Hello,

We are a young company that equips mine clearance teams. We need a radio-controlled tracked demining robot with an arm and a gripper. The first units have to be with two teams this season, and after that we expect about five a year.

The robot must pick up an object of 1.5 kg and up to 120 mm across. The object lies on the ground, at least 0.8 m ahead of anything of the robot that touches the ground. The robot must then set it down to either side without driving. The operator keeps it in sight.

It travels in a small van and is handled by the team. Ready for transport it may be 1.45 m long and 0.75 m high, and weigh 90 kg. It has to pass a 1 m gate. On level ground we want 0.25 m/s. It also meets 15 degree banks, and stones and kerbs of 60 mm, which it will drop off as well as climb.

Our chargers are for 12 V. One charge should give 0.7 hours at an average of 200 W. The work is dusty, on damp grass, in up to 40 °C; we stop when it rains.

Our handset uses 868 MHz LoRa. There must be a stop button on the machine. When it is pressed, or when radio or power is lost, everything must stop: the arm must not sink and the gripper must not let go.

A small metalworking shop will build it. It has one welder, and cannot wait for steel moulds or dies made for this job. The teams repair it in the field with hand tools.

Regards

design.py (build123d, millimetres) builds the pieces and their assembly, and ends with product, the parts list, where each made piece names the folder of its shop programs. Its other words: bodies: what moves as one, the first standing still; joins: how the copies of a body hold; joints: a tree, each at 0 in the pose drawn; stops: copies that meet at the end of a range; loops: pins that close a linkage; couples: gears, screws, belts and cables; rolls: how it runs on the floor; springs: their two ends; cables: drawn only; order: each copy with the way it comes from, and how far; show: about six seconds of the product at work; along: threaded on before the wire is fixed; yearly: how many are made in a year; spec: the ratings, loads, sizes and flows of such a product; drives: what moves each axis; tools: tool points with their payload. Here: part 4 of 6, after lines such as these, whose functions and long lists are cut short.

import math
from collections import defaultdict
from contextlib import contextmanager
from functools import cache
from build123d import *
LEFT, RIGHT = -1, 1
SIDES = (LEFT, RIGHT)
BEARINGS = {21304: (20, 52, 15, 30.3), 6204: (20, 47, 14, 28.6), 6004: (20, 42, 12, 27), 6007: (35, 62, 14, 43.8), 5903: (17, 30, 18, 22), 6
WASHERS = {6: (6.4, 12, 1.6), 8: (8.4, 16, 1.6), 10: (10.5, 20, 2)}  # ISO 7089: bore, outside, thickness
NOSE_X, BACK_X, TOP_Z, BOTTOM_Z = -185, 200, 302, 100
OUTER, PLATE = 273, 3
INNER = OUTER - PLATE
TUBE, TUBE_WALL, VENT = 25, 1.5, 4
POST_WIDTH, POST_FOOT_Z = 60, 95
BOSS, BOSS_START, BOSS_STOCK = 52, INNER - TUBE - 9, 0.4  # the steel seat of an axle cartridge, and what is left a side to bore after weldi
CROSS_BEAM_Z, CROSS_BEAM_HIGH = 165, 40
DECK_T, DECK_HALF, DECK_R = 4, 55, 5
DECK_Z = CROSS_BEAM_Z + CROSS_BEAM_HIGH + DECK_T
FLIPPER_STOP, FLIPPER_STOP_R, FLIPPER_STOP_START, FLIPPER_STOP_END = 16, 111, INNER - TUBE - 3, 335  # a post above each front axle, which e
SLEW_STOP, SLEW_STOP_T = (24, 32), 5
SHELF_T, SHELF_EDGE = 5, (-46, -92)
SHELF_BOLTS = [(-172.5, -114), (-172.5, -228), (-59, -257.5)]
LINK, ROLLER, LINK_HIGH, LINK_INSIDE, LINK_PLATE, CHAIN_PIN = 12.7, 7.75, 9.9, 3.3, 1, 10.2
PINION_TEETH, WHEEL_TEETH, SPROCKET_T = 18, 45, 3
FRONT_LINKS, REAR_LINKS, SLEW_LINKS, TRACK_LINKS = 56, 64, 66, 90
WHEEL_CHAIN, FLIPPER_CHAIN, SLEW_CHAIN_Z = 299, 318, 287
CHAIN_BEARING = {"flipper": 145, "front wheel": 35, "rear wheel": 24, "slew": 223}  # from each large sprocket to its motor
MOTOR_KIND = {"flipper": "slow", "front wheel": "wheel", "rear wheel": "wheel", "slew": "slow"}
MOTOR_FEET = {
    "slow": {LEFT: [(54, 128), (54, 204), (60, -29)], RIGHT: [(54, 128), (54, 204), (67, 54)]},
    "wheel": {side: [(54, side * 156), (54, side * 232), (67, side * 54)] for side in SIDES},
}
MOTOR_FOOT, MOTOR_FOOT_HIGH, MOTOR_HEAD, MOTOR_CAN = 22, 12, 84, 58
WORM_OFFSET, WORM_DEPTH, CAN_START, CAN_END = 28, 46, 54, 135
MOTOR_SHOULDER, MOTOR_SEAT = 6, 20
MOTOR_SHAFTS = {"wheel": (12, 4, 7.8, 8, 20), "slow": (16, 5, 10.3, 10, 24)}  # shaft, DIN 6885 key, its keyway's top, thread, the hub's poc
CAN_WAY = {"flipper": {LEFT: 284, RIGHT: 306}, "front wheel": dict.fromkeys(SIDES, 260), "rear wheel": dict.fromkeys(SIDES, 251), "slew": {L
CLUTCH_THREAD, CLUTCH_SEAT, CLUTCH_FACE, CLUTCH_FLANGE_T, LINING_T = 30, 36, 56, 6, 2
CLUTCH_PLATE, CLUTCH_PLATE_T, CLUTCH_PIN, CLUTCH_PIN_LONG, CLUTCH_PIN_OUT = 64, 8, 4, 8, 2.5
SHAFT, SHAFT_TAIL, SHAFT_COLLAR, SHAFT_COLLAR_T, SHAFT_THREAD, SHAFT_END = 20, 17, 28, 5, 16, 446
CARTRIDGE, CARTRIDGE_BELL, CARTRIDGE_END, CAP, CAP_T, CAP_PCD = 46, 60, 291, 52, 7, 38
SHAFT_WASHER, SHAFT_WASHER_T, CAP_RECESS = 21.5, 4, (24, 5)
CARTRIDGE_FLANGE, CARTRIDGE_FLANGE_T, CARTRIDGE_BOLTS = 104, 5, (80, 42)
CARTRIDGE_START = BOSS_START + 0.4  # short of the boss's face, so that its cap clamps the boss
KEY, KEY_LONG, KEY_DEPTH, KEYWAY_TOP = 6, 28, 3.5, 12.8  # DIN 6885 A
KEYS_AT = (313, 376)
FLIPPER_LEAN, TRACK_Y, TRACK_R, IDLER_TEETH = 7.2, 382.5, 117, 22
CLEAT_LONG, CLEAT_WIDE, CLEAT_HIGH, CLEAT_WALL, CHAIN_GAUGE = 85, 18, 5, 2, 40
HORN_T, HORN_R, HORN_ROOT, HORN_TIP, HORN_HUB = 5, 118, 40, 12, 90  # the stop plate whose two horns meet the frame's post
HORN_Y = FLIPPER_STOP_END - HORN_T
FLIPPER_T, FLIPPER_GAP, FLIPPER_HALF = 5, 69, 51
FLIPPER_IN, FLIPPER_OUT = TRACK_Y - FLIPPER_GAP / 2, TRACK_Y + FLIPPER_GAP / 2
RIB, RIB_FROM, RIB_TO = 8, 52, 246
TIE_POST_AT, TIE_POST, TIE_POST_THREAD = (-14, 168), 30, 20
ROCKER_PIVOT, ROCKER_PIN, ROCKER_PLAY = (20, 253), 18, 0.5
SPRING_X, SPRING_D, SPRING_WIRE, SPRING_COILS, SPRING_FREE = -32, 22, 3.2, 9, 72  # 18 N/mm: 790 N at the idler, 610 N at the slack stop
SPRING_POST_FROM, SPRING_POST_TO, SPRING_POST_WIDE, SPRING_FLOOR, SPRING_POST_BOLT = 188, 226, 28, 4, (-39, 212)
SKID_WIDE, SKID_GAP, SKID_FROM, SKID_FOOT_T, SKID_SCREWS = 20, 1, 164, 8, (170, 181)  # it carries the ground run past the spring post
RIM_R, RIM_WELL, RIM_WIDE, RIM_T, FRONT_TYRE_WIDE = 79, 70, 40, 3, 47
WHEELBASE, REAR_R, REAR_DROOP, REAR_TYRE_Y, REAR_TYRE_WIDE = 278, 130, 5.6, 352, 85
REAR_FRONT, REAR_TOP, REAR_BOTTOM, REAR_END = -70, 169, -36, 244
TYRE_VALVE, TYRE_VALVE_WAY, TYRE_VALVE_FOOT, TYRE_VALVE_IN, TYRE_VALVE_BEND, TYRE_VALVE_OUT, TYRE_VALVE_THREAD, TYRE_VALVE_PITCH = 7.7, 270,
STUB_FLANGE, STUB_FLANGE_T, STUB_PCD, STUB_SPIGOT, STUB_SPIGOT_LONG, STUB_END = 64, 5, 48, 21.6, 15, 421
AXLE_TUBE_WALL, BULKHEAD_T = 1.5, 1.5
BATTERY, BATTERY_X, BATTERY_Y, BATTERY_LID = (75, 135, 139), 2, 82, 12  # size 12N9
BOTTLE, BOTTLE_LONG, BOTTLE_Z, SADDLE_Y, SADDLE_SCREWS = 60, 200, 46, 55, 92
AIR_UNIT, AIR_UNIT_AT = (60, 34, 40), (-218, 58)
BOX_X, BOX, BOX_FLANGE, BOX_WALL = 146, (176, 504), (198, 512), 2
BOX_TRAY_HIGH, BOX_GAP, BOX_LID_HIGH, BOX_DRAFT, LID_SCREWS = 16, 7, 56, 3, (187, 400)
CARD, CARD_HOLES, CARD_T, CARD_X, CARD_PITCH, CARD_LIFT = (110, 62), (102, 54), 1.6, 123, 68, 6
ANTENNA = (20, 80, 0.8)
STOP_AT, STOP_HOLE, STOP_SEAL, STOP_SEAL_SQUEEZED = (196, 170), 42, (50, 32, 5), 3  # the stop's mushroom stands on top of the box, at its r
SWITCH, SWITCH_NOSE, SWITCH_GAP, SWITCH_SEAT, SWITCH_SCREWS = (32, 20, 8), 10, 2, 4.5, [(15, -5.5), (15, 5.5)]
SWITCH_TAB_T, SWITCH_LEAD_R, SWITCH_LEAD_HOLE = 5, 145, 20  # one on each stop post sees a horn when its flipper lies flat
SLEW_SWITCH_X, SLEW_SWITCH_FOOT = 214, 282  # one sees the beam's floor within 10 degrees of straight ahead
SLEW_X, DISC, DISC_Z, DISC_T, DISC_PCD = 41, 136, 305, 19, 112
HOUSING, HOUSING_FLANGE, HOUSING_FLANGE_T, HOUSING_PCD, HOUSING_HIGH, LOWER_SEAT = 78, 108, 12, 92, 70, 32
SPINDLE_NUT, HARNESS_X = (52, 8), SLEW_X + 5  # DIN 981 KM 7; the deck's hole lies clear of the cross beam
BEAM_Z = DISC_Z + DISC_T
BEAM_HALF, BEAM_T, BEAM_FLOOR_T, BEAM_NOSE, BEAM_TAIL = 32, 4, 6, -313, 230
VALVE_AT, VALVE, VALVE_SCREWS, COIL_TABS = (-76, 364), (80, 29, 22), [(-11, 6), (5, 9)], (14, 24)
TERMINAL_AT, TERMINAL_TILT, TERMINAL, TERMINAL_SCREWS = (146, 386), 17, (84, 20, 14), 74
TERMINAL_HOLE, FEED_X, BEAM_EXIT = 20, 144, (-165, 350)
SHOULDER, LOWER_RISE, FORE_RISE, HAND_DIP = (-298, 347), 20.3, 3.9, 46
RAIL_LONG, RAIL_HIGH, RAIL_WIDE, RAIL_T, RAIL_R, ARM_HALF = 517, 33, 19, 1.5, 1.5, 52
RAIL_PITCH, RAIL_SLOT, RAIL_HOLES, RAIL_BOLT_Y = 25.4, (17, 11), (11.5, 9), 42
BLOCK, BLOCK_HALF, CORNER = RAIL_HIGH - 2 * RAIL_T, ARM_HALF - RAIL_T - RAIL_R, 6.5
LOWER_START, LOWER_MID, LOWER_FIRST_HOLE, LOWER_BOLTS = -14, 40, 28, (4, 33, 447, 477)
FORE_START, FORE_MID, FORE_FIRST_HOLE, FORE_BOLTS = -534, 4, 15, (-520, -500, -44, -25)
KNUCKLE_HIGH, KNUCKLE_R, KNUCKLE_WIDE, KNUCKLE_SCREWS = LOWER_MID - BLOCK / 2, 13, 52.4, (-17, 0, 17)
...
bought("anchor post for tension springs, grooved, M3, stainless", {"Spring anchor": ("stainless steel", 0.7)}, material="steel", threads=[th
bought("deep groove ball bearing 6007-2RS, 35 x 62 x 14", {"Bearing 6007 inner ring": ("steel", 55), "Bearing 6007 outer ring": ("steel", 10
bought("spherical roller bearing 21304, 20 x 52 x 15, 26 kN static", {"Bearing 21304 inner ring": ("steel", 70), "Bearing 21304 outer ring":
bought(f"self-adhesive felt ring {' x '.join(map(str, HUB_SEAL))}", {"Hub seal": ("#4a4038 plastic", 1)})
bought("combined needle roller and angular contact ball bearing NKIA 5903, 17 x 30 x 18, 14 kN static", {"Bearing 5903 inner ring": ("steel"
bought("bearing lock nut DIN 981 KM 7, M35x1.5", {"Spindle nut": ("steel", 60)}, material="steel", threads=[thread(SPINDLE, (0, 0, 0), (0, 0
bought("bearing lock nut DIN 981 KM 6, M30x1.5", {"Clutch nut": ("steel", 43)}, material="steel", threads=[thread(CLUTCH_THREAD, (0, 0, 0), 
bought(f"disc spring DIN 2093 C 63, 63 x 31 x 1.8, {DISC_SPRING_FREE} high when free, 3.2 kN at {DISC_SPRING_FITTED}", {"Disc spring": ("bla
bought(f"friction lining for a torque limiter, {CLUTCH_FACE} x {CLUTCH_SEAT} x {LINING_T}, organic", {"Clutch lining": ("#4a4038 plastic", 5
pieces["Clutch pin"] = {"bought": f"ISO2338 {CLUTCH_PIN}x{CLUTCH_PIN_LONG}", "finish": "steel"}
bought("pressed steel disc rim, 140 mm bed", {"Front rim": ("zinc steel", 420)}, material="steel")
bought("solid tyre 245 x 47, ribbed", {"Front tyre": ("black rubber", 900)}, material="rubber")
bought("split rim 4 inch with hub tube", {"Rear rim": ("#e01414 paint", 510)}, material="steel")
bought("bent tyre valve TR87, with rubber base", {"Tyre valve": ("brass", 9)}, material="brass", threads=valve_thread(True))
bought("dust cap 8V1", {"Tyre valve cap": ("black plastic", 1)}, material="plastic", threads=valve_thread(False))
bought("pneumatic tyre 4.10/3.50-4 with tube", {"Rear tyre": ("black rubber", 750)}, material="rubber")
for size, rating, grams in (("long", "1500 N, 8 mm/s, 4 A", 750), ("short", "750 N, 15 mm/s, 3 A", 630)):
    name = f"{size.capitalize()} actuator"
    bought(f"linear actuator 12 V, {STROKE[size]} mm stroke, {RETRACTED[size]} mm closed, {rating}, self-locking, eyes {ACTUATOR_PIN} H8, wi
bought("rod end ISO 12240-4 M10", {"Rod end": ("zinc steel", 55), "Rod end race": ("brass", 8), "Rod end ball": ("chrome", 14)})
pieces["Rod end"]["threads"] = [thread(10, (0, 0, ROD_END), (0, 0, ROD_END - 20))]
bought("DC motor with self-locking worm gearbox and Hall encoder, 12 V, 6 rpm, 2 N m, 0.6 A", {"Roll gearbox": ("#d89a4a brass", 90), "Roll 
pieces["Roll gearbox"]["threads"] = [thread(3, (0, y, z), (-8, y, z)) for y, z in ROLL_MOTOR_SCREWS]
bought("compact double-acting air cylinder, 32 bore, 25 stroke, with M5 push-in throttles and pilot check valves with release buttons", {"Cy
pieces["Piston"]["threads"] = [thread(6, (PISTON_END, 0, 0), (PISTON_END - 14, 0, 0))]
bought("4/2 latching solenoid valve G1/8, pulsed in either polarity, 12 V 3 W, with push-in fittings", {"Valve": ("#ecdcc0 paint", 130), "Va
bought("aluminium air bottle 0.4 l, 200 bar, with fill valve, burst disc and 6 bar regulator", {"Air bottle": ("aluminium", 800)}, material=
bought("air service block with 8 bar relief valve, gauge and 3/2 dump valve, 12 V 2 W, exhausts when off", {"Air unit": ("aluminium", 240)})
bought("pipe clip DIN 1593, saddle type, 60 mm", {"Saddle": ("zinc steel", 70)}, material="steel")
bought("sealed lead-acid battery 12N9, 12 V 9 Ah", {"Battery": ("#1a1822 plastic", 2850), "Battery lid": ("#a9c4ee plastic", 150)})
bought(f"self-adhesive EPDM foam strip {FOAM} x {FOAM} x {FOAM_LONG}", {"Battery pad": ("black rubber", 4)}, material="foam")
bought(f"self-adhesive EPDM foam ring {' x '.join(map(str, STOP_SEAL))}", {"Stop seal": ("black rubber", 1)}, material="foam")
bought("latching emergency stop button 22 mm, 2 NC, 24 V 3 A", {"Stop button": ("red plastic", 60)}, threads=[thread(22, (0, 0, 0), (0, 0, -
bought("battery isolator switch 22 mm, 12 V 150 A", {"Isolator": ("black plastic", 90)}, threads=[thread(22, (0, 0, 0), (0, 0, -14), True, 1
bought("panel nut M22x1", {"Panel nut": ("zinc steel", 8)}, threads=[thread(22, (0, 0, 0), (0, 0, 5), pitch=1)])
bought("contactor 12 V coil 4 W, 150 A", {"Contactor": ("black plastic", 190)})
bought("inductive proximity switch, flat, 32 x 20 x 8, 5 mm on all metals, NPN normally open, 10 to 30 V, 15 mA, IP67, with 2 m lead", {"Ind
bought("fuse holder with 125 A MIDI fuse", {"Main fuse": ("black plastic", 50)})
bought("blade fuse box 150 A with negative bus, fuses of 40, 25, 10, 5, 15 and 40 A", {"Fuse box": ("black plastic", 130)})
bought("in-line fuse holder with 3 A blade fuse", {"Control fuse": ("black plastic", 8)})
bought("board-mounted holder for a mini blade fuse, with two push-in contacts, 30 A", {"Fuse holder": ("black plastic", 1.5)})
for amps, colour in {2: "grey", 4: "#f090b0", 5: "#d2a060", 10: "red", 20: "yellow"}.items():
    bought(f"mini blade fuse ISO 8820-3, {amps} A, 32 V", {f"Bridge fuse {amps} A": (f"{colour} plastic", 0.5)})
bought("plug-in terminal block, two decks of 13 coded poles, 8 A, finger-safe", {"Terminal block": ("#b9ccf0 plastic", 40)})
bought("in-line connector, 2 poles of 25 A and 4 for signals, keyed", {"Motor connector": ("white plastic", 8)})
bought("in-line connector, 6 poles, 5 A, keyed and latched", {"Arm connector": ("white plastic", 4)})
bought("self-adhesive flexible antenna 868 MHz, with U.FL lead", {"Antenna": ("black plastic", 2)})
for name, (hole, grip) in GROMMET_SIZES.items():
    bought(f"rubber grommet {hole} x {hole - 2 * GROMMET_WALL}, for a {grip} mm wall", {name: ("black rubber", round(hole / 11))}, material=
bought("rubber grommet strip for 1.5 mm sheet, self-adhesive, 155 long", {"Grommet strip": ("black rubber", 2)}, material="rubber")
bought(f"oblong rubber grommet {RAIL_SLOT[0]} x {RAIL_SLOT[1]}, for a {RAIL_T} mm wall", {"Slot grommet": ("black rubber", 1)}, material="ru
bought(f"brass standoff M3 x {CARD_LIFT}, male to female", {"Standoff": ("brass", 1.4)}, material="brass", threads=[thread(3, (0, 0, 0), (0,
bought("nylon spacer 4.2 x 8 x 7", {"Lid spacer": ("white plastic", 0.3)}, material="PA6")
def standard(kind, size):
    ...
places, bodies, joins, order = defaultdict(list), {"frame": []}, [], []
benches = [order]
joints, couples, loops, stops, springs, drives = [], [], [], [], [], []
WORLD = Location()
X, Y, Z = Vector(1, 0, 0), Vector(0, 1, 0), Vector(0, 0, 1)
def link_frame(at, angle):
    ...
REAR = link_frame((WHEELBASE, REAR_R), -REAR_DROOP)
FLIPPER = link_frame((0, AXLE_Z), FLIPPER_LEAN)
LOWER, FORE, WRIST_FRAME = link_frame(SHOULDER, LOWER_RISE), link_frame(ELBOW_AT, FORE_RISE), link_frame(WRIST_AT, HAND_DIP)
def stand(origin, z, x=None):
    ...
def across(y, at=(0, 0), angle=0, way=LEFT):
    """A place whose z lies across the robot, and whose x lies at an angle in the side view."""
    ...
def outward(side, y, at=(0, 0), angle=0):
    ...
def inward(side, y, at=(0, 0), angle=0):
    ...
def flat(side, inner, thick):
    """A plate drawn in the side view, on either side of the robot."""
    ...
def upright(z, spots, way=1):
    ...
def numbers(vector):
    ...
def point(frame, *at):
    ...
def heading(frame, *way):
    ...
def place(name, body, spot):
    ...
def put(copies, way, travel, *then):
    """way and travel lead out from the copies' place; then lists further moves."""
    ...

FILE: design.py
def fit(name, body, spots, way=None, travel=25, join=None, then=()):
    """Places copies and puts them in, along their own z unless told otherwise; join is a kind and the copies it holds to."""
    many = isinstance(spots, list)
    spots = spots if many else [spots]
    copies = put([place(name, body, spot) for spot in spots], way or heading(spots[0], 0, 0, 1), travel, *then)
    joins.extend([copy, other, join[0]] for copy in copies for other in (join or ())[1:])
    return copies if many else copies[0]


def fit_unit(parts, way, travel, *then):
    return put([place(*part) for part in parts], way, travel, *then)


def screws(kind, d, long, body, spots, room=8):
    return fit(standard(kind, f"{d}x{long}"), body, spots, travel=long + room)


def on_washers(d, body, spots):
    """Lays washers, and gives the places of the heads on them."""
    fit(standard("washer", d), body, spots, travel=10)
    return [spot * Pos(0, 0, WASHERS[d][2]) for spot in spots]


def nuts(kind, size, body, spots, travel=12, then=()):
    return fit(standard(kind, size), body, spots, travel=travel, then=then)


def bolts(kind, d, long, body, spots, grip, then=(), washers=0):
    """Screws through a stack, with lock nuts, one after another; a first washer lies under the head, a second under the nut."""
    for spot in spots:
        ends = [spot, spot * Pos(0, 0, -grip) * Rot(180, 0, 0)]
        for k in range(washers):
            fit(standard("washer", d), body, ends[k], travel=10, then=then if k else ())
            ends[k] *= Pos(0, 0, WASHERS[d][2])
        screws(kind, d, long, body, ends[0])
        nuts("lock", d, body, ends[1], long - grip + 1 - (washers and washers * WASHERS[d][2]), then)


def bearing(number, spot, inner_body, outer_body, way, housing, travel=35):
    for ring in ("inner", "outer"):
        pieces.setdefault(f"Bearing {number} {ring} ring", {"bought": f"BEARING {number}"})
    inner, outer = fit_unit([(f"Bearing {number} inner ring", inner_body, spot), (f"Bearing {number} outer ring", outer_body, spot)], way, travel)
    joins.append([outer, housing, "press"])
    return inner


@contextmanager
def aside(name, way, travel, *then):
    """A group that is built on the bench, then put in as one."""
    benches.append([])
    yield
    steps_aside = benches.pop()
    benches[-1].append({"group": name, "steps": steps_aside})
    put([f"@{name}"], way, travel, *then)


def hinge(name, on, moves, at, axis=(0, -1, 0), span=None, **more):
    joints.append({"name": name, "type": "hinge", "on": on, "moves": moves, "at": list(at), "axis": list(axis), **({"range": list(span)} if span else {}), **more})


def side_view(at):
    return [at[0], 0, at[1]]


# Welded frame: MIG fillets, painted afterwards


def build_frame():
    crosswise = lambda x, z, half=INNER: across(half, (x, z))
    low, high, front, back = BOTTOM_Z + TUBE / 2, TOP_Z - TUBE / 2, NOSE_X + TUBE / 2, BACK_X - TUBE / 2
    left = fit("Left side plate", "frame", flat(LEFT, INNER, PLATE))
    tubes = [fit("Front bar", "frame", crosswise(front, high), Y, join=("weld", left))] + fit("Cross tube", "frame", [crosswise(back, high), crosswise(back, low)], Y, join=("weld", left))
    rails, posts = {}, {}
    for side in SIDES:
        y = side * (INNER - TUBE / 2)
        rails[side] = fit("Top rail", "frame", stand((NOSE_X + TUBE, y, high), X, Y), Z, 30, ("weld", *tubes[:2]))
        posts[side] = fit("Post", "frame", Pos(0, y, POST_FOOT_Z), -Z, join=("weld", rails[side]))
    beam = fit("Cross beam", "frame", crosswise(0, CROSS_BEAM_Z + CROSS_BEAM_HIGH / 2, INNER - TUBE), -X, 70, ("weld", *posts.values()))
    plates = {LEFT: left, RIGHT: fit("Right side plate", "frame", flat(RIGHT, INNER, PLATE), Y, join=("weld", *tubes, rails[RIGHT], posts[RIGHT]))}
    joins.extend([left, other, "weld"] for other in (rails[LEFT], posts[LEFT]))
    for side in SIDES:
        fit("Slew stop", "frame", Pos(SLEW_X + BEAM_HALF, 0, TOP_Z) * flat(side, INNER - (TUBE + SLEW_STOP_T) / 2, SLEW_STOP_T), Z, join=("weld", rails[side]))
        _, stop = (fit(name, "frame", outward(side, 0, at), travel=45, join=("weld", posts[side], plates[side])) for name, at in (("Axle boss", (0, AXLE_Z)), ("Flipper stop", FLIPPER_STOP_AT)))
        fit("Switch tab", "frame", link_frame(FLAT_SWITCH_AT, FLAT_SWITCH_WAY) * flat(side, FLAT_SWITCH_Y - SWITCH_TAB_T, SWITCH_TAB_T), X, join=("weld", stop))
    fit("Switch bracket", "frame", WORLD, X, join=("weld", tubes[1]))
    for spot, tube in zip(upright(TOP_Z - TUBE, SHELF_BOLTS), (tubes[0], tubes[0], rails[LEFT])):
        fit("Frame sleeve", "frame", spot, travel=30, join=("weld", tube))
    fit("Turntable deck", "frame", Pos(0, 0, DECK_Z - DECK_T), Z, 110, ("weld", beam, tubes[1]))
    with aside("rear frame", X, 30):
        bulkhead = fit("Bulkhead", "frame", REAR * stand((REAR_FRONT, 0, 0), X, Y))
        rear = {LEFT: fit("Rear plate", "frame", REAR * flat(LEFT, INNER, PLATE), join=("weld", bulkhead))}
        tube = fit("Axle tube", "frame", REAR * across(INNER), Y, join=("weld", rear[LEFT]))
        rear[RIGHT] = fit("Rear plate", "frame", REAR * flat(RIGHT, INNER, PLATE), Y, join=("weld", bulkhead, tube))
    joins.extend([plates[side], rear[side], "weld"] for side in SIDES)  # butt welds: each side is one plate from nose to tail


# Chain drives

PINION_HUBS = {"flipper": "Long pinion hub", "front wheel": "Pinion hub", "rear wheel": "Pinion hub", "slew": "Short pinion hub"}
CHAINS = {"flipper": "Front chain", "front wheel": "Front chain", "rear wheel": "Rear chain", "slew": "Turntable chain"}
CHAIN_DRIVES = {"wheel": {"rated": 14, "peak": 52, "speed": 132}, "slow": {"rated": 50, "peak": 85, "speed": 33}}  # after the 18:45 chain, which loses a twentieth
motor_plugs = {}


def fit_clutch(body, shaft, hub):
    """The sprocket turns with its hub until an overload slips it; the nut is set with a torque wrench, and locked."""
    behind, at = heading(shaft, 0, 0, -1), lambda z: shaft * Pos(0, 0, z)
    fit("Clutch lining", body, at(LININGS_Z[1]), behind, 50)
    sprocket = fit("Clutch sprocket", body, at(CLUTCH_SPROCKET_Z), behind, 50)
    fit("Clutch lining", body, at(LININGS_Z[0]), behind, 50)
    fit("Clutch pin", body, shaft * stand((CLUTCH_SEAT / 2 + CLUTCH_PIN_OUT - CLUTCH_PIN_LONG, 0, CLUTCH_PIN_Z), X), join=("press", hub))
    fit("Pressure plate", body, at(CLUTCH_PLATE_Z), behind, 50)
    fit("Disc spring", body, at(CLUTCH_NUT_Z), behind, 40)
    fit("Clutch nut", body, at(CLUTCH_NUT_Z) * Rot(180, 0, 0), travel=35)
    return sprocket


def fit_motor(joint, drive, side, on_plate, thick):
    """A gearmotor and its sprocket. on_plate(at, angle) is a place on the plate's inner face, its z through the plate."""
    body, kind, at = f"{joint} motor", MOTOR_KIND[drive], MOTOR_AT[drive]
    case, shaft = on_plate(at, CAN_WAY[drive][side]), on_plate(at, CHAIN_BEARING[drive])
    behind = Vector(heading(case, 0, 0, -1))
    parts = zip(motor_parts(kind, side), ("frame", "frame", "frame", body), (case, case, case, shaft))
    head, *_, output = fit_unit(parts, behind, 46, *[-X * 6, -Z * 230] * (drive == "front wheel"))
    feet = [on_plate(foot, 0) * Pos(0, 0, thick) for foot in motor_feet(drive, side)]
    if drive == "slew":
        bolts("sunk", 6, 25, "frame", feet, thick + MOTOR_FOOT_HIGH)
    else:
        screw = "cap" if drive == "flipper" else "hex"  # an open spanner reaches behind the large sprocket, to tension the chain
        for foot, (_, angle) in zip(feet, MOTOR_FEET[kind][side]):
            round_the_can = [((foot * Pos(0, 0, -thick)).position - case.position).normalized() * 20] * (0 < angle * worm_axis(kind, side).origin.Y < 90 * WORM_OFFSET)
            bolts(screw, 6, 25, "frame", [foot], thick + MOTOR_FOOT_HIGH, round_the_can + [behind * 70], washers=1)
    with aside(f"{joint} pinion", heading(shaft, 0, 0, 1), 40):
        hub = fit(PINION_HUBS[drive], body, shaft)
        if drive == "flipper":
            pinion = fit_clutch(body, shaft, hub)
        else:
            pinion = fit("Small sprocket", body, shaft * Pos(0, 0, PINION_PLANE[drive] - SPROCKET_T / 2), heading(shaft, 0, 0, -1), 50, ("weld", hub))
    nut, seat = MOTOR_SHAFTS[kind][3], shaft * Pos(0, 0, MOTOR_SHOULDER + MOTOR_SEAT)
    fit(standard("washer", nut), body, seat, travel=40)
    nuts("lock", nut, body, seat * Pos(0, 0, WASHERS[nut][2]), 40)
    hinge(body, "frame", body, point(shaft, 0, 0, 0), (0, 0, 1) if drive == "slew" else (0, -1, 0))
    drives.append({"joint": joint, "by": [head, output], **CHAIN_DRIVES[kind]})
    motor_plugs[joint] = case
    return pinion


def close_chain(joint, drive, spot, pinion, wheel):
    chain = place(CHAINS[drive], "frame", spot)
    order.append({"put": [chain], "in_place": "wound"})  # laid round its sprockets and closed with a joining link
    couples.append({"follows": f"{joint} motor", "drive": joint, "between": [pinion, wheel], "belt": chain})


def on_circle(spot, spots, z=0, way=1):
    return [spot * at for at in upright(z, spots, way)]


switches = {}


def fit_switch(joint, spot):
    fit("Inductive switch", "frame", spot)
    screws("cap", 3, 10, "frame", on_circle(spot, SWITCH_SCREWS, SWITCH_SEAT))
    switches[joint] = spot

def build_front_axle(side):
    hand, axle, out = HAND[side].lower(), (0, AXLE_Z), Y * side
    wheel, flipper, idler = f"{hand} front wheel", f"{hand} flipper", f"{hand} idler"
    fixed, spun, swung = (outward(side, 0, axle, angle) for angle in (0, CHAIN_BEARING["front wheel"] + 180, CHAIN_BEARING["flipper"] + 180))
    along = lambda y: fixed * Pos(0, 0, y)
    with aside(f"{hand} cartridge", out, 50):  # each ring is pressed by its own face, never through the balls or rollers; the NKIA's inner ring comes apart from it
        cartridge = fit("Axle cartridge", "frame", fixed)
        fit("Bearing 5903 outer ring", "frame", along(CARTRIDGE_START), -out, 35, ("press", cartridge))
        with aside(f"{hand} front shaft", out, 60):
            shaft = fit("Front shaft", wheel, spun)
            joins.append([shaft, bearing(21304, along(BELL_SEAT), wheel, "frame", -out, cartridge, 60), "press"])
        fit("Bearing 5903 inner ring", wheel, along(CARTRIDGE_START), -out, 35, ("press", shaft))
    bolts("hex", 6, 16, "frame", on_circle(fixed, grid_of(CARTRIDGE_BOLTS), OUTER + CARTRIDGE_FLANGE_T), CARTRIDGE_FLANGE_T + PLATE)
    fit("Shaft washer", wheel, inward(side, CARTRIDGE_START, axle))
    screws("sunk", 6, 16, wheel, inward(side, CARTRIDGE_START - SHAFT_WASHER_T, axle))
    fit("Cartridge cap", "frame", along(BOSS_START - CAP_T), -out)
    screws("cap", 4, 16, "frame", on_circle(fixed, CAP_SCREWS, BOSS_START - CAP_T, -1))
    on_plate = lambda at, angle: outward(side, INNER, at, angle)
    pinions = {drive: fit_motor(joint, drive, side, on_plate, PLATE) for drive, joint in (("front wheel", wheel), ("flipper", flipper))}
    fit("Plate grommet", "frame", outward(side, INNER, SWITCH_LEAD_AT))
    fit_switch(flipper, outward(side, FLAT_SWITCH_Y, FLAT_SWITCH_AT, FLAT_SWITCH_WAY))
    key = lambda y: fit("Key", wheel, spun * stand((SHAFT / 2 - KEY_DEPTH, 0, y), X, Z), travel=8)
    key(KEYS_AT[0])
    with aside(f"{hand} drive hub", out, 160):
        hub = fit("Drive hub", wheel, spun)
        fit("Hub seal", wheel, spun * Pos(0, 0, CARTRIDGE_END), -out, join=("glue", hub))
        sprocket = fit("Large sprocket", wheel, spun * Pos(0, 0, WHEEL_CHAIN - SPROCKET_T / 2), travel=40)
        screws("hex", 6, 12, wheel, on_circle(spun, SPROCKET_SCREWS, WHEEL_CHAIN + SPROCKET_T / 2))
    close_chain(wheel, "front wheel", outward(side, WHEEL_CHAIN, axle, CHAIN_BEARING["front wheel"]), pinions["front wheel"], sprocket)

    at = lambda y, spot=(0, 0), angle=0: FLIPPER * outward(side, y, spot, angle)
    from_inside = lambda y, *spots: [FLIPPER * inward(side, y, spot) for spot in spots]
    between = lambda long: FLIPPER * across(side * TRACK_Y + long / 2)
    rocker = lambda y, hand: fit(f"{HAND[hand]} rocker", flipper, FLIPPER * flat(side, y, FLIPPER_T), out)
    rocker_in, rocker_out, idler_at = TRACK_Y - ROCKER_GAP / 2 - FLIPPER_T, TRACK_Y + ROCKER_GAP / 2, (0, FLIPPER_LONG)
    with aside(f"{hand} inner flipper", out, 140):
        hub = fit("Inner flipper hub", flipper, swung)
        bearing(6204, along(INNER_SEAT), wheel, flipper, out, hub)
        sprocket = fit("Large sprocket", flipper, swung * Pos(0, 0, FLIPPER_CHAIN - SPROCKET_T / 2), -out)
        horns = fit("Stop plate", flipper, FLIPPER * flat(side, HORN_Y, HORN_T), out)
        fit("Stop spacer", flipper, swung * Pos(0, 0, FLIPPER_STOP_END))
        fit("Inner flipper plate", flipper, FLIPPER * flat(side, FLIPPER_IN - FLIPPER_T, FLIPPER_T), out)
        bolts("hex", 6, 40, flipper, on_circle(swung, SPROCKET_SCREWS, FLIPPER_CHAIN - SPROCKET_T / 2, -1), FLIPPER_IN - FLIPPER_CHAIN + SPROCKET_T / 2)
    stops.extend({"joint": flipper, "at": limit, "between": [horns, f"Flipper stop-{SIDES.index(side) + 1}"]} for limit in RANGES["flipper"])
    close_chain(flipper, "flipper", outward(side, FLIPPER_CHAIN, axle, CHAIN_BEARING["flipper"]), pinions["flipper"], sprocket)
    key(KEYS_AT[1])
    with aside(f"{hand} front wheel", out, 110):
        rim = fit("Front rim", wheel, spun * Pos(0, 0, TRACK_Y))
        tyre = fit("Front tyre", wheel, spun * Pos(0, 0, TRACK_Y), travel=50, join=("press", rim))  # stretched over the rim
        fit("Wheel hub", wheel, spun, -out, 50)
        screws("hex", 6, 12, wheel, on_circle(spun, SPROCKET_SCREWS, TRACK_Y + RIM_T / 2))
    chain = build_track(side, flipper)
    down, rearward = heading(FLIPPER, 0, 0, -1), Vector(heading(FLIPPER, 1, 0, 0))
    with aside(f"{hand} rocker", down, 71, out * 110):
        rocker(rocker_in, -side)
        fit("Spring seat", flipper, between(ROCKER_GAP), out)
        screws("sunk", 5, 16, flipper, from_inside(rocker_in, *SPRING_SEAT_BOLTS))
        fit("Idler axle", flipper, at(rocker_in + FLIPPER_T, idler_at, 90 + side * 90))
        fit("Rocker post", flipper, at(FLIPPER_IN, ROCKER_PIVOT))
        roller = fit("Idler", idler, at(TRACK_Y, idler_at), travel=60)
        rocker(rocker_out, side)
        screws("sunk", 5, 16, flipper, [at(rocker_out + FLIPPER_T, spot) for spot in SPRING_SEAT_BOLTS])
        screws("cap", 6, 16, flipper, at(rocker_out + FLIPPER_T, IDLER_SCREW))
    screws("cap", 6, 16, flipper, from_inside(rocker_in, IDLER_SCREW), 25)
    seat = FLIPPER * Pos(SPRING_X, side * TRACK_Y, SPRING_FOOT)
    with aside(f"{hand} track spring", down, 40, rearward * 10, out * 90):
        fit("Spring post", flipper, between(FLIPPER_GAP), out)
        fit("Track skid", flipper, between(0), -rearward)
        screws("cap", 5, 25, flipper, [FLIPPER * stand((SPRING_POST_FACE + SKID_FOOT_T, side * TRACK_Y, z), X) for z in SKID_SCREWS])
        spring = fit("Track spring", flipper, seat, travel=40)
    springs.append({"copy": spring, "from": [flipper, point(seat, 0, 0, 0)], "to": [flipper, point(seat, 0, 0, SPRING_FITTED)]})
    screws("hex", 8, 20, flipper, on_washers(8, flipper, from_inside(FLIPPER_IN - FLIPPER_T, ROCKER_PIVOT, SPRING_POST_BOLT)))
    fit("Tie post", flipper, at(FLIPPER_IN, TIE_POST_AT), travel=90)
    screws("hex", 10, 25, flipper, from_inside(FLIPPER_IN - FLIPPER_T, TIE_POST_AT))
    face, hub_spot = FLIPPER_OUT + FLIPPER_T, at(0, angle=90)
    with aside(f"{hand} outer flipper", out, 50):
        plate = fit("Outer flipper plate", flipper, FLIPPER * flat(side, FLIPPER_OUT, FLIPPER_T), out)
        fit("Flipper rib", flipper, FLIPPER * Pos(FLIPPER_HALF - RIB / 2, side * (face + RIB / 2), RIB_FROM), out, join=("weld", plate))  # TIG
        hub = fit("Outer flipper hub", flipper, hub_spot, -out)
        screws("cap", 6, 20, flipper, on_circle(hub_spot, HUB_SPOTS, face))
        bearing(6204, along(OUTER_SEAT), wheel, flipper, out, hub)
        fit("Hub cap", flipper, hub_spot * Pos(0, 0, FLIPPER_OUT))
        screws("button", 5, 16, flipper, on_circle(hub_spot, HUB_CAP_SPOTS, face))
    screws("hex", 8, 20, flipper, on_washers(8, flipper, [at(face, ROCKER_PIVOT), at(face, SPRING_POST_BOLT)]))
    nuts("thin", TIE_POST_THREAD, flipper, at(face, TIE_POST_AT), 16)
    fit("Front axle collar", wheel, along(FLIPPER_OUT), travel=32)
    nuts("lock", SHAFT_THREAD, wheel, along(FLIPPER_OUT + FLIPPER_T + 3), 24)
    hinge(flipper, "frame", flipper, point(along(TRACK_Y), 0, 0, 0), span=RANGES["flipper"], after=STOWED)
    hinge(wheel, "frame", wheel, point(along(TRACK_Y), 0, 0, 0))
    hinge(idler, flipper, idler, point(at(TRACK_Y, idler_at), 0, 0, 0))
    couples.append({"follows": idler, "drive": wheel, "ratio": round(TYRE_R / ROLLER_R, 3), "between": [roller, tyre], "belt": chain})  # the cleats' backs run on both
    return tyre


def build_track(side, body):
    """Two chains, and a cleat screwed across each pair of outer links. The tyre's crown runs between the chains."""
    middle = FLIPPER * across(side * TRACK_Y, angle=90)
    pins = chain_pins(TRACK_R, IDLER_R, TRACK_LINKS, TRACK_PHASE)
    with aside(f"{body} track", Y * side, 110):
        chains = fit("Track chain", body, [middle * Pos(0, 0, way * CHAIN_GAUGE / 2) for way in (-1, 1)])
        for a, b in zip(pins[::2], pins[1::2]):
            cleat = middle * stand(((a[0] + b[0]) / 2, (a[1] + b[1]) / 2, 0), (*polar(1, bearing_of(a, b) + 90), 0), Z) * Pos(0, 0, LINK_HIGH / 2)
            fit("Cleat", body, cleat, travel=10)
            spots = [(way * CHAIN_GAUGE / 2, 0) for way in (-1, 1)]
            screws("button", 4, 18, body, on_circle(cleat, spots, CLEAT_WALL))
            fit("Flange nut M4", body, on_circle(cleat, spots, -LINK_HIGH, -1), travel=8)
    return chains[0]


def build_rear_wheel(side):
    wheel, out = f"{HAND[side].lower()} rear wheel", Y * side
    fixed, spun = REAR * outward(side, 0), REAR * outward(side, 0, angle=CHAIN_BEARING["rear wheel"] + 180)
    along = lambda y: fixed * Pos(0, 0, y)
    fit("Stub axle", "frame", fixed, travel=STUB_SPIGOT_LONG + 5)
    bolts("hex", 6, 16, "frame", on_circle(fixed, circle_of(3, STUB_PCD), OUTER + STUB_FLANGE_T), STUB_FLANGE_T + PLATE)
    pinion = fit_motor(wheel, "rear wheel", side, lambda at, angle: REAR * outward(side, INNER, at, angle), PLATE)
    with aside(wheel, out, 130):
        mouth = spun * Rot(0, 0, TYRE_VALVE_WAY) * Pos(TYRE_VALVE_FOOT[0] - TYRE_VALVE_IN, 0, REAR_TYRE_Y + TYRE_VALVE_FOOT[1] + TYRE_VALVE_BEND + TYRE_VALVE_OUT)
        rim = fit("Rear rim", wheel, spun * Pos(0, 0, REAR_TYRE_Y))
        fit("Tyre valve", wheel, mouth, heading(mouth, -1, 0, 0), 6, ("press", rim), [out * 40])  # its rubber base is tight in the rim's hole
        fit("Tyre valve cap", wheel, mouth, travel=12)
        tyre = fit("Rear tyre", wheel, spun * Pos(0, 0, REAR_TYRE_Y), travel=90, join=("press", rim))  # its air presses it on a rim of two halves
        bearing(6004, along(REAR_SEATS[0]), "frame", wheel, -out, rim)
        fit("Bearing sleeve", "frame", along(REAR_SEATS[0] + BEARINGS[6004][2]), travel=75)
        bearing(6004, along(REAR_SEATS[1]), "frame", wheel, out, rim)
        fit("Sprocket carrier", wheel, spun, -out, 50)
        screws("cap", 6, 12, wheel, on_circle(spun, SPROCKET_SCREWS, REAR_TYRE_Y + RIM_T / 2))
        sprocket = fit("Large sprocket", wheel, spun * Pos(0, 0, WHEEL_CHAIN - SPROCKET_T / 2), -out)
        screws("hex", 6, 12, wheel, on_circle(spun, SPROCKET_SCREWS, WHEEL_CHAIN - SPROCKET_T / 2, -1))
    fit("Rear axle collar", "frame", along(REAR_COLLAR[0]), travel=30)
    nuts("lock", SHAFT_THREAD, "frame", along(sum(REAR_COLLAR)), 26)
    close_chain(wheel, "rear wheel", REAR * outward(side, WHEEL_CHAIN, angle=CHAIN_BEARING["rear wheel"]), pinion, sprocket)
    hinge(wheel, "frame", wheel, point(along(REAR_TYRE_Y), 0, 0, 0))
    return tyre


PROPPED = {f"{hand.lower()} flipper": FLIPPER_FLAT for hand in HAND.values()}  # the controller lets the arm unfold or slew only while both flippers' switches say so
STOWED = dict.fromkeys(("slew", "shoulder stroke", "elbow stroke"), 0)  # and a flipper move only while the arm lies folded and ahead: unfolded, it would tip the robot


def build_turntable():
    shelf_z = TOP_Z - TUBE - SHELF_T
    with aside("turntable drive", Y, 130, -Z * 260):
        fit("Motor shelf", "frame", Pos(0, 0, shelf_z))
        pinion = fit_motor("slew", "slew", LEFT, lambda at, angle: Pos(*at, shelf_z) * Rot(0, 0, angle), SHELF_T)
    bolts("hex", 6, 45, "frame", upright(TOP_Z, SHELF_BOLTS[:2]), TUBE + SHELF_T, washers=2)
    bolts("hex", 6, 45, "frame", upright(TOP_Z, SHELF_BOLTS[2:]), TUBE + SHELF_T, [Y * 70], washers=2)
    level = lambda z: Pos(SLEW_X, 0, z)
    fit("Deck grommet", "frame", Pos(HARNESS_X, 0, DECK_Z - DECK_T))
    with aside("spindle", Z, 110):
        housing = fit("Turntable housing", "frame", level(DECK_Z))
        rings = [bearing(6007, level(DECK_Z + UPPER_SEAT), "turntable", "frame", Z, housing)]
        fit("Spindle sleeve", "turntable", level(DECK_Z + LOWER_SEAT), -Z, 60)
        rings.append(bearing(6007, level(DECK_Z + SPINDLE_WASHER + 3), "turntable", "frame", -Z, housing))
        fit("Spindle", "turntable", level(DECK_Z), Z, 75, ("press", *rings))
        fit("Spindle washer", "turntable", level(DECK_Z + SPINDLE_WASHER), -Z)
        fit("Spindle nut", "turntable", level(DECK_Z + SPINDLE_WASHER) * Rot(180, 0, 0), travel=16)
    screws("cap", 6, 16, "frame", upright(DECK_Z - DECK_T - TUBE_WALL, [spot for spot in HOUSING_BOLTS if spot[0] < SLEW_X], -1), CROSS_BEAM_HIGH)
    screws("cap", 6, 16, "frame", upright(DECK_Z - DECK_T, [spot for spot in HOUSING_BOLTS if spot[0] > SLEW_X], -1))
    clocked = level(RING_Z - SPROCKET_T) * Rot(0, 0, CHAIN_BEARING["slew"] + 180)
    with aside("sprocket ring", Z, 30):
        fit("Sprocket ring", "turntable", level(RING_Z))
        sprocket = fit("Large sprocket", "turntable", clocked, -Z)
        screws("hex", 6, 16, "turntable", on_circle(clocked, SPROCKET_SCREWS, 0, -1))
    close_chain("slew", "slew", level(SLEW_CHAIN_Z) * Rot(0, 0, CHAIN_BEARING["slew"]), pinion, sprocket)
    fit_switch("slew", Pos(SLEW_SWITCH_X, 0, SLEW_SWITCH_Z) * Rot(0, 0, 90))
    fit("Turntable disc", "turntable", level(DISC_Z))
    screws("cap", 8, 35, "turntable", on_circle(level(BEAM_Z), DISC_SCREWS[1::2]))
    hinge("slew", "frame", "turntable", [SLEW_X, 0, DISC_Z], (0, 0, 1), RANGES["slew"], after=PROPPED)  # raised flippers stand in the beam's way


VALVE_FRAME, TERMINAL_FRAME = across(-BEAM_HALF, VALVE_AT), across(-BEAM_HALF, TERMINAL_AT, TERMINAL_TILT)


def build_beam():
    body, floor_top = "turntable", BEAM_Z + BEAM_FLOOR_T
    with aside("beam", Z, 30):  # TIG
        floor = fit("Beam floor", body, Pos(0, 0, BEAM_Z))
        sides = [fit(f"{HAND[side]} beam side", body, flat(side, BEAM_HALF - BEAM_T, BEAM_T), Y * side, join=("weld", floor)) for side in SIDES]
        fit("Beam gusset", body, link_frame(GUSSET_FOOT, bearing_of(GUSSET_FOOT, GUSSET_TIP)), join=("weld", sides[1]))
    stops.extend({"joint": "slew", "at": at, "between": [beam, stop]} for at, beam, stop in zip(RANGES["slew"][::-1], sides, ("Slew stop-1", "Slew stop-2")))
    fit_spacers(body, SHOULDER_ANCHOR, sides, "Tail spacer", 2 * BEAM_HALF)
    fit("Beam grommet", body, upright(BEAM_Z, [(SLEW_X, 0), (FEED_X, 0)]))
    fit("Grommet", body, outward(RIGHT, BEAM_HALF - BEAM_T, BEAM_EXIT))
    screws("cap", 6, 35, body, on_circle(Pos(SLEW_X, 0, floor_top), SPINDLE_SCREWS))
    screws("cap", 8, 40, body, on_circle(Pos(SLEW_X, 0, floor_top), DISC_SCREWS[::2]))
    fit("Terminal block", body, TERMINAL_FRAME)
    screws("cap", 4, 12, body, on_circle(TERMINAL_FRAME, TERMINAL_SPOTS, TERMINAL[2] - 6))
    upper, lower = ([VALVE_FRAME * stand((x, way * VALVE[1] / 2, VALVE[2] / 2), Y * way, Z) for x in xs] for way, xs in ((1, (VALVE_VENT, VALVE_INLET)), (-1, VALVE_OUTLETS)))
    mouths = [spot * Pos(0, 0, FITTING_HIGH - COLLAR_HIGH) for spot in upper] + [spot * stand((ELBOW_REACH - COLLAR_HIGH, 0, ELBOW_HIGH), X) for spot in lower]
    ports = [(name, body, spot) for name, spots in (("Push fitting", upper), ("Elbow nipple", lower), ("Push elbow", lower), ("Release collar", mouths)) for spot in spots]
    fit_unit([("Valve", body, VALVE_FRAME), ("Valve coil", body, VALVE_FRAME)] + ports, -Y, 30)
    screws("cap", 4, 22, body, on_circle(VALVE_FRAME, VALVE_SCREWS, VALVE[2] - 4))


# Arm

TUBE_HOLES = [LOWER_START + LOWER_FIRST_HOLE + k * RAIL_PITCH for k in (7, 14)] + [FORE_START + FORE_FIRST_HOLE + 15 * RAIL_PITCH]  # where an air tube passes the left rails
actuator_frames = {}


def build_actuator(joint, size, on, moves, rated, speed, roll):
    """An actuator with its adapters and rod ends, between the two pins of a joint."""
    case, ram, name = f"{joint} actuator", f"{joint} rod", f"{size.capitalize()} actuator"
    anchor, crank = ACTUATOR_PINS[joint]
    long, way = math.dist(anchor, crank), Vector(side_view(polar(1, bearing_of(anchor, crank))))
    line = stand(side_view(anchor), way, Y.cross(way))  # its x lies in the side view, above the rod
    at = lambda z, back=False: line * Pos(0, 0, z) * Rot(0, 0, roll) * Rot(180 * back, 0, 0)
    extension = THREAD_SHOWN + LOCK_NUT + EXTENSION_LONG if joint == "shoulder" else 0
    set_out = ELBOW_SET_OUT if joint == "elbow" else 0
    rear_pin, front_pin = FITTING, long - FITTING - extension - set_out
    body, _, output = fit_unit([(f"{name} case", case, at(rear_pin)), (f"{name} cap", case, at(rear_pin + TUBE_START + ACTUATOR_TUBE[size])), (f"{name} rod", ram, at(front_pin))], Z, 10)
    for end, part, pin, eye, holder in (("rear", case, at(rear_pin, True), line, on), ("front", ram, at(front_pin), line * Pos(0, 0, long) * Rot(180, 0, 0), moves)):
        fit("Adapter", part, pin * Rot(0, 0, 180 * (heading(pin, 1, 0, 0)[2] < 0)))  # its slit lies on top
        right = Y * math.copysign(1, heading(pin, 0, 1, 0)[1])
        fit("Actuator pin", part, pin * stand(right * -ADAPTER / 2, right), heading(pin, *-right), ADAPTER + 15)
        nuts("lock", 6, part, pin * stand(right * ADAPTER / 2, right))
        seat = ADAPTER_LONG + set_out * (end == "front")
        if extension and end == "front":
            nuts("thin", 10, part, pin * Pos(0, 0, seat + THREAD_SHOWN), 25)
            fit("Rod extension", part, pin * Pos(0, 0, seat + THREAD_SHOWN + LOCK_NUT))
            seat += extension
        nuts("thin", 10, part, pin * Pos(0, 0, seat + THREAD_SHOWN), 25)
        fit_unit([("Rod end", part, eye), ("Rod end race", part, eye), ("Rod end ball", holder, eye)], heading(pin, 0, 0, 1), 20)
    hinge(case, on, case, side_view(anchor))
    joints.append({"name": f"{joint} stroke", "type": "slide", "on": case, "moves": ram, "at": point(at(front_pin), 0, 0, 0), "axis": numbers(way), "range": [stroke_at(joint, angle) for angle in RANGES[joint]], **({} if joint == "wrist" else {"after": PROPPED})})
    loops.append({"between": [ram, moves], "at": side_view(crank), "axis": [0, 1, 0]})
    drives.append({"joint": f"{joint} stroke", "by": [body, output], "rated": rated, "peak": rated * 4 // 3, "speed": speed})
    actuator_frames[joint] = at(rear_pin)


def stroke_at(joint, angle):
    anchor, crank = ACTUATOR_PINS[joint]
    pivot = {"shoulder": SHOULDER, "elbow": ELBOW_AT, "wrist": WRIST_AT}[joint]
    swung = turned((crank[0] - pivot[0], crank[1] - pivot[1]), angle, pivot) if joint != "elbow" else crank
    fixed = turned((anchor[0] - pivot[0], anchor[1] - pivot[1]), -angle, pivot) if joint == "elbow" else anchor
    return round(math.dist(fixed, swung) - math.dist(anchor, crank), 1)


def fit_spacers(body, at, ears, spacer="Ball spacer", wide=CLEVIS_WIDE):
    for side, ear in zip(SIDES, ears):
        fit(spacer, body, outward(side, wide / 2, at), travel=28, join=("press", ear))


def pin_rod_end(body, at, pin="Clevis pin", wide=CLEVIS_WIDE):
    wide += 2 * SPACER_FLANGE_T
    fit(pin, body, across(-wide / 2, at, way=RIGHT), -Y, wide + 15)
    nuts("lock", 8, body, across(wide / 2, at, way=RIGHT), 14)


def pin_pivot(pin, body, at, wide):
    fit(pin, body, across(-wide / 2, at, way=RIGHT), -Y, wide + 18)
    nuts("lock", 10, body, across(wide / 2 + 0.1, at, way=RIGHT), 17)


def fit_bushes(body, frame, at, wide, eye):
    for side in SIDES:
        fit("Bush", body, frame * outward(side, wide / 2, at), travel=15, join=("press", eye))


def fit_rails(name, body, frame, middle, spots):
    for side in SIDES:
        fit(name, body, frame * inward(side, ARM_HALF, (0, middle)), Y * side)
    bolts("hex", 6, 40, body, [frame * spot for spot in upright(middle + RAIL_HIGH / 2, spots)], RAIL_HIGH)

def fit_clevis(which, body, frame, long):
    clevis, (x, z) = fit(f"{which.capitalize()} clevis", body, frame), CLEVISES[which][1]
    screws("cap", 8, long, body, [frame * spot for spot in upright(CLEVISES[which][0] + CLEVIS_BASE, clevis_screws(which))])
    fit_spacers(body, point(frame, x, 0, z)[::2], [clevis, clevis])


def fit_knuckle(body, at, angle, block_face):
    way = -1 if angle else 1
    eye = fit("Knuckle", body, LOWER * across(0, at, angle), heading(LOWER, 0, 0, -way))
    fit_bushes(body, LOWER, at, KNUCKLE_WIDE, eye)
    spots = [(at[0] + way * x, y) for x, y in KNUCKLE_DOWELS]
    fit("Dowel", body, [LOWER * spot for spot in upright(block_face - way * DOWEL_LONG, spots, way)], travel=DOWEL_LONG + 5, join=("press", eye))
    screws("hex", 6, 40, body, [LOWER * spot for spot in upright(block_face, [(at[0], y) for y in KNUCKLE_SCREWS], way)])


def build_lower_arm():
    body = "lower arm"
    with aside(body, (Z * 2 - X).normalized(), 90):
        foot = fit("Foot block", body, LOWER)
        fit_spacers(body, ACTUATOR_PINS["shoulder"][1], [foot, foot])
        fit_knuckle(body, (0, 0), 0, KNUCKLE_HIGH + BLOCK)
        with aside("shoulder actuator", X, 60):
            build_actuator("shoulder", "long", "turntable", body, 1500, 8, SHOULDER_ROLL)
        pin_rod_end(body, ACTUATOR_PINS["shoulder"][1])
        fit_clevis("foot", body, LOWER, 30)
        with aside("elbow knuckle", Z, 30):
            fit("Head block", body, LOWER)
            fit_knuckle(body, ELBOW, 180, KNUCKLE_HIGH)
        fit_rails("Lower rail", body, LOWER, LOWER_MID, rail_bolts(LOWER_BOLTS))
        for name, x in zip(("Rail grommet", "Slot grommet"), TUBE_HOLES):
            fit(name, body, LOWER * inward(LEFT, ARM_HALF, (x, LOWER_MID)), -Y)
    pin_pivot("Shoulder pin", "turntable", SHOULDER, 2 * BEAM_HALF)
    pin_rod_end("turntable", SHOULDER_ANCHOR, "Tail pin", 2 * BEAM_HALF)
    hinge("shoulder", "turntable", body, side_view(SHOULDER), span=RANGES["shoulder"], after=PROPPED)


def build_forearm():
    body = "forearm"
    with aside("elbow actuator", Z, 60):
        build_actuator("elbow", "long", body, "lower arm", 1500, 8, 180)
    pin_rod_end("lower arm", ACTUATOR_PINS["elbow"][1])
    with aside(body, Z, 110):
        fit("Root block", body, FORE)
        fit_clevis("elbow", body, FORE, 30)
        fit_bushes(body, FORE, WRIST, TONGUE, fit("Nose block", body, FORE))
        fit_rails("Upper rail", body, FORE, FORE_MID, rail_bolts(FORE_BOLTS))
        fit("Slot grommet", body, FORE * inward(LEFT, ARM_HALF, (TUBE_HOLES[-1], FORE_MID)), -Y)
        for side in SIDES:
            fit("Crush sleeve", body, [FORE * Pos(x, side * RAIL_BOLT_Y, FORE_LOW) for x in RISER_BOLTS], Y * -side)
        fit("Riser", body, FORE)
        bolts("hex", 6, 60, body, [FORE * spot for spot in upright(RISER_Z + RISER_HIGH, rail_bolts(RISER_BOLTS))], RISER_HIGH + RAIL_HIGH)
        fit_clevis("wrist", body, FORE, 25)
    pin_pivot("Elbow pin", body, ELBOW_AT, ROOT_GAP + 2 * ROOT_EAR)
    pin_rod_end(body, ACTUATOR_PINS["elbow"][0])
    hinge("elbow", "lower arm", body, side_view(ELBOW_AT), (0, 1, 0), RANGES["elbow"], after=PROPPED)


ROLL = WRIST_FRAME * stand((WRIST_FRONT, 0, ROLL_Z), -X, Z)
GRIPPER = WRIST_FRAME * stand((WRIST_FRONT - CONE_STEPS[-1], 0, ROLL_Z), Z, -X)
ROLL_MOTOR = WRIST_FRAME * Pos(WRIST_BACK - WRIST_BACK_T, 0, ROLL_Z)


def build_wrist():
    body, forward = "wrist", Vector(heading(WRIST_FRAME, -1, 0, 0))
    wall = lambda x: WRIST_FRAME * stand((x, 0, 0), X, Y)
    front, back = wall(WRIST_FRONT), wall(WRIST_BACK - WRIST_BACK_T)
    with aside(body, forward, 40):
        fit("Wrist front", body, front)
        with aside("roll cartridge", forward, 35):
            cartridge = fit("Roll cartridge", body, ROLL)
            for z, way in ((ROLL_FRONT_SEAT, forward), (ROLL_REAR_SEAT, -forward)):
                bearing(6902, ROLL * Pos(0, 0, z), "hand", body, way, cartridge)
        screws("cap", 3, 10, body, on_circle(front * Pos(0, ROLL_Z, -ROLL_COVER_T), ROLL_COVER_SPOTS, 0, -1))
        fit("Roll shaft", "hand", ROLL, -forward, 60)
        gearbox, _, output = fit_unit([("Roll gearbox", body, ROLL_MOTOR), ("Roll motor", body, ROLL_MOTOR), ("Roll output", "hand", ROLL_MOTOR)], -forward, 20)
        stop = screws("set", ROLL_STOP, 16, "hand", ROLL * stand((0, -18.5, ROLL_SET_SCREW), -Y))
        with aside("wrist cranks", -forward, 25):
            fit("Wrist back", body, back)
            cranks = fit("Wrist crank", body, [WRIST_FRAME * flat(side, CLEVIS_GAP / 2, CLEVIS_EAR) for side in SIDES], -forward)
            screws("cap", 4, 20, body, on_circle(back, CRANK_SPOTS, 0, -1))
            fit_spacers(body, ACTUATOR_PINS["wrist"][1], cranks)
        fit("Wrist side", body, WRIST_FRAME * flat(RIGHT, WRIST_SIDE_Y, WRIST_SHEET), Y)
        screws("button", 4, 8, body, [WRIST_FRAME * outward(RIGHT, WRIST_HALF, spot) for spot in WRIST_SIDE_SPOTS])
        fit("Wrist top", body, WRIST_FRAME * Pos(0, 0, WRIST_TOP))
        screws("button", 4, 10, body, on_circle(WRIST_FRAME, WRIST_TOP_SPOTS, WRIST_TOP + WRIST_SHEET))
        screws("cap", 3, 16, body, on_circle(back, ROLL_MOTOR_SPOTS, WRIST_BACK_T))  # last, so that its shaft has centred the gearbox
    pin_pivot("Wrist pin", body, WRIST_AT, CLEVIS_WIDE)
    with aside("wrist actuator", Z, 70):
        build_actuator("wrist", "short", "forearm", body, 750, 15, 180)
    pin_rod_end("forearm", ACTUATOR_PINS["wrist"][0])
    pin_rod_end(body, ACTUATOR_PINS["wrist"][1])
    hinge("wrist", "forearm", body, side_view(WRIST_AT), span=RANGES["wrist"])
    hinge("wrist roll", body, "hand", point(ROLL, 0, 0, 0), numbers(forward), RANGES["roll"])
    drives.append({"joint": "wrist roll", "by": [gearbox, output], "rated": 2, "peak": 2.5, "speed": 36})
    stops.extend({"joint": "wrist roll", "at": limit, "between": [stop, cartridge]} for limit in RANGES["roll"])


def finger_pins(name, body, frame, spots):
    """Pins whose lock nuts seat on their shoulders, and leave the joint free."""
    grip = PINS[name][1]
    fit(name, body, on_circle(frame, spots, grip / 2, -1), heading(frame, 0, 0, 1), grip + 10)
    nuts("lock", 4, body, on_circle(frame, spots, -grip / 2, -1), 9)


def build_finger(hand, half, cheek):
    frame = half * Pos(*FINGER_ORIGIN) * Rot(0, 0, FINGER_SPLAY)
    base, middle, tip = (f"{hand} {part}" for part in ("finger", "finger middle", "fingertip"))
    closing, back = heading(half, 0, 0, -1), (FINGER_TAPER, 1, 0)
    with aside(base, heading(half, 1, 0.5, 0), 40):
        segments = [fit("Finger base", base, frame)]
        for joint, name, body, before in zip(FINGER_JOINTS, ("Finger middle", "Finger tip"), (middle, tip), (base, middle)):
            segments.append(fit(name, body, frame, closing))
            finger_pins("Finger pin", before, frame, [knuckle_pin(joint)])
            posts = [frame * stand((*spot, 0), back, Z) for spot in finger_posts(joint)]
            for post, owner in zip(posts, (before, body)):
                fit("Spring anchor", owner, post)
            start, end = (Vector(point(post, 0, 0, POST_HOOK)) for post in posts)
            beyond = (end - start).normalized() * POST_GROOVE / 2
            spring = fit("Finger spring", before, stand(start - beyond, beyond, Vector(closing)), heading(frame, *back), 12)
            springs.append({"copy": spring, "from": [before, numbers(start - beyond)], "to": [body, numbers(end + beyond)]})
            hinge(body, before, body, point(frame, *knuckle_pin(joint), 0), closing, (0, FINGER_FOLD[joint]), after={"grip": grip_stroke(0, tuple(FINGER_FOLD.values()))})  # its spring keeps it straight until the piston has drawn a pad behind it onto the work
            stops.extend({"joint": body, "at": at, "between": segments[-2:]} for at in (0, FINGER_FOLD[joint]))
        for xs, body in zip(FINGER_SCREWS, (base, tip)):
            screws("button", 3, 5, body, [frame * stand((*spot, 0), back, Z) for spot in on_back(xs)])
        for span, name, body, segment in zip(PAD_SPANS, ("Pad", "Pad", "Tip pad"), (base, middle, tip), segments):
            fit(name, body, frame * stand((span[0], 0, 0), -Y), join=("glue", segment))
    finger_pins("Root pin", "hand", half, [FINGER_ROOT])
    aim = half * Pos(*CROSSHEAD_PINS) * Rot(0, 0, bearing_of(CROSSHEAD_PINS, LINK_PIN_AT))
    hinge(base, "hand", base, point(half, *FINGER_ROOT, 0), closing, RANGES["finger"])
    stops.append({"joint": base, "at": 0, "between": [segments[0], cheek]})
    for link, way in ((f"{hand} first link", 1), (f"{hand} second link", -1)):
        fit("Gripper link", link, aim * Pos(0, 0, way * (CROSSHEAD_T + GRIP_LINK_T + 0.2) / 2 - GRIP_LINK_T / 2), heading(half, 0, 0, way), 10)
        hinge(link, "piston", link, point(half, *CROSSHEAD_PINS, 0), closing)
        loops.append({"between": [link, tip], "at": point(half, *LINK_PIN_AT, 0), "axis": closing})
    finger_pins("Link pin", "piston", half, [CROSSHEAD_PINS])
    finger_pins("Link pin", tip, half, [LINK_PIN_AT])


def grip_stroke(angle, folds=(0, 0)):
    """How far the piston draws back to close the fingers by an angle, and to fold their knuckles by two more."""
    pin = FINGER_LINK_PIN
    for pivot, fold in [*zip(map(knuckle_pin, FINGER_JOINTS[::-1]), folds[::-1]), (FINGER_PIVOT, angle)]:
        pin = turned((pin[0] - pivot[0], pin[1] - pivot[1]), -fold, pivot)
    x, y = turned(pin, FINGER_SPLAY, FINGER_ORIGIN)
    return round(CROSSHEAD_PINS[0] - x + math.sqrt(GRIP_LINK**2 - (y - CROSSHEAD_PINS[1]) ** 2), 2)


def build_gripper():
    body, forward, up = "hand", Vector(heading(GRIPPER, 1, 0, 0)), heading(GRIPPER, 0, 0, 1)
    back = GRIPPER * stand((0, 0, 0), X, Y)
    with aside("gripper", forward, 30):
        fit("Gripper back", body, back)
        cheeks = fit("Gripper cheek", body, [GRIPPER * across(side * CHEEK_Y) for side in SIDES], forward)
        screws("button", 4, 10, body, on_circle(back, CHEEK_BACK_SPOTS, 0, -1))
        for side in SIDES:
            fit("Finger fork", body, GRIPPER * across(side * FINGER_ROOT[1]), forward, 40)
            screws("button", 3, 16, body, [GRIPPER * outward(side, GRIPPER_HALF, spot) for spot in FORK_SCREWS])
        fit("Cone", body, ROLL, -forward)
        cylinder, piston = fit_unit([("Cylinder", body, GRIPPER), ("Piston", "piston", GRIPPER)], forward, 20)
        screws("cap", 4, 55, body, on_circle(back, CYLINDER_SPOTS, CYLINDER_END - 7.5))
        fit("Crosshead", "piston", GRIPPER, forward, 15)
        screws("button", 6, 16, "piston", back * Pos(0, 0, CROSSHEAD_FRONT))
        build_finger("left", GRIPPER, cheeks[1])
        build_finger("right", GRIPPER * Rot(180, 0, 0), cheeks[0])
        fit("Gripper top", body, GRIPPER * Pos(0, 0, GRIPPER_ROOF))
        screws("button", 3, 8, body, on_circle(GRIPPER, CHEEK_TOP_SPOTS, GUARD_Z))
        fit("Palm guard", body, GRIPPER * across(0), up)
        screws("button", 3, 8, body, on_circle(GRIPPER, [(x, 0) for x in GUARD_SCREWS], GUARD_Z + GUARD_T))
    bolts("cap", 5, 35, body, [ROLL * stand((0, -CONE_NECK / 2, ROLL_PIN_AT), -Y)], CONE_NECK)
    joints.append({"name": "grip", "type": "slide", "on": body, "moves": "piston", "at": point(GRIPPER, PISTON_END, 0, 0), "axis": numbers(-forward), "range": [0, grip_stroke(RANGES["finger"][1])]})
    drives.append({"joint": "grip", "by": [cylinder, piston], "rated": 415, "peak": 415, "speed": 25})  # 6 bar on the rod side


# Supply and controls

BOX_FRAME = REAR * Pos(BOX_X, 0, REAR_TOP + BOX_TRAY_HIGH)
CARD_Z = REAR_TOP + BOX_WALL + CARD_LIFT
STOP_FOOT = REAR * Pos(*STOP_AT, REAR_TOP + BOX_WALL)
STOP_TOP = STOP_FOOT * Pos(0, 0, STOP_BRACKET_HIGH)
BOTTLE_FRAME = REAR * across(0, (REAR_FRONT + BULKHEAD_T + BOTTLE / 2, BOTTLE_Z))
AIR_UNIT_FRAME = REAR * stand((REAR_FRONT + BULKHEAD_T, *AIR_UNIT_AT), X, Z)
ANTENNA_AT = (CARD_X + 20, 0, REAR_TOP + BOX_TRAY_HIGH + BOX_GAP + BOX_LID_HIGH - BOX_WALL - ANTENNA[2])
BATTERIES = [REAR * Pos(BATTERY_X, side * BATTERY_Y, BATTERY_Z) for side in SIDES]
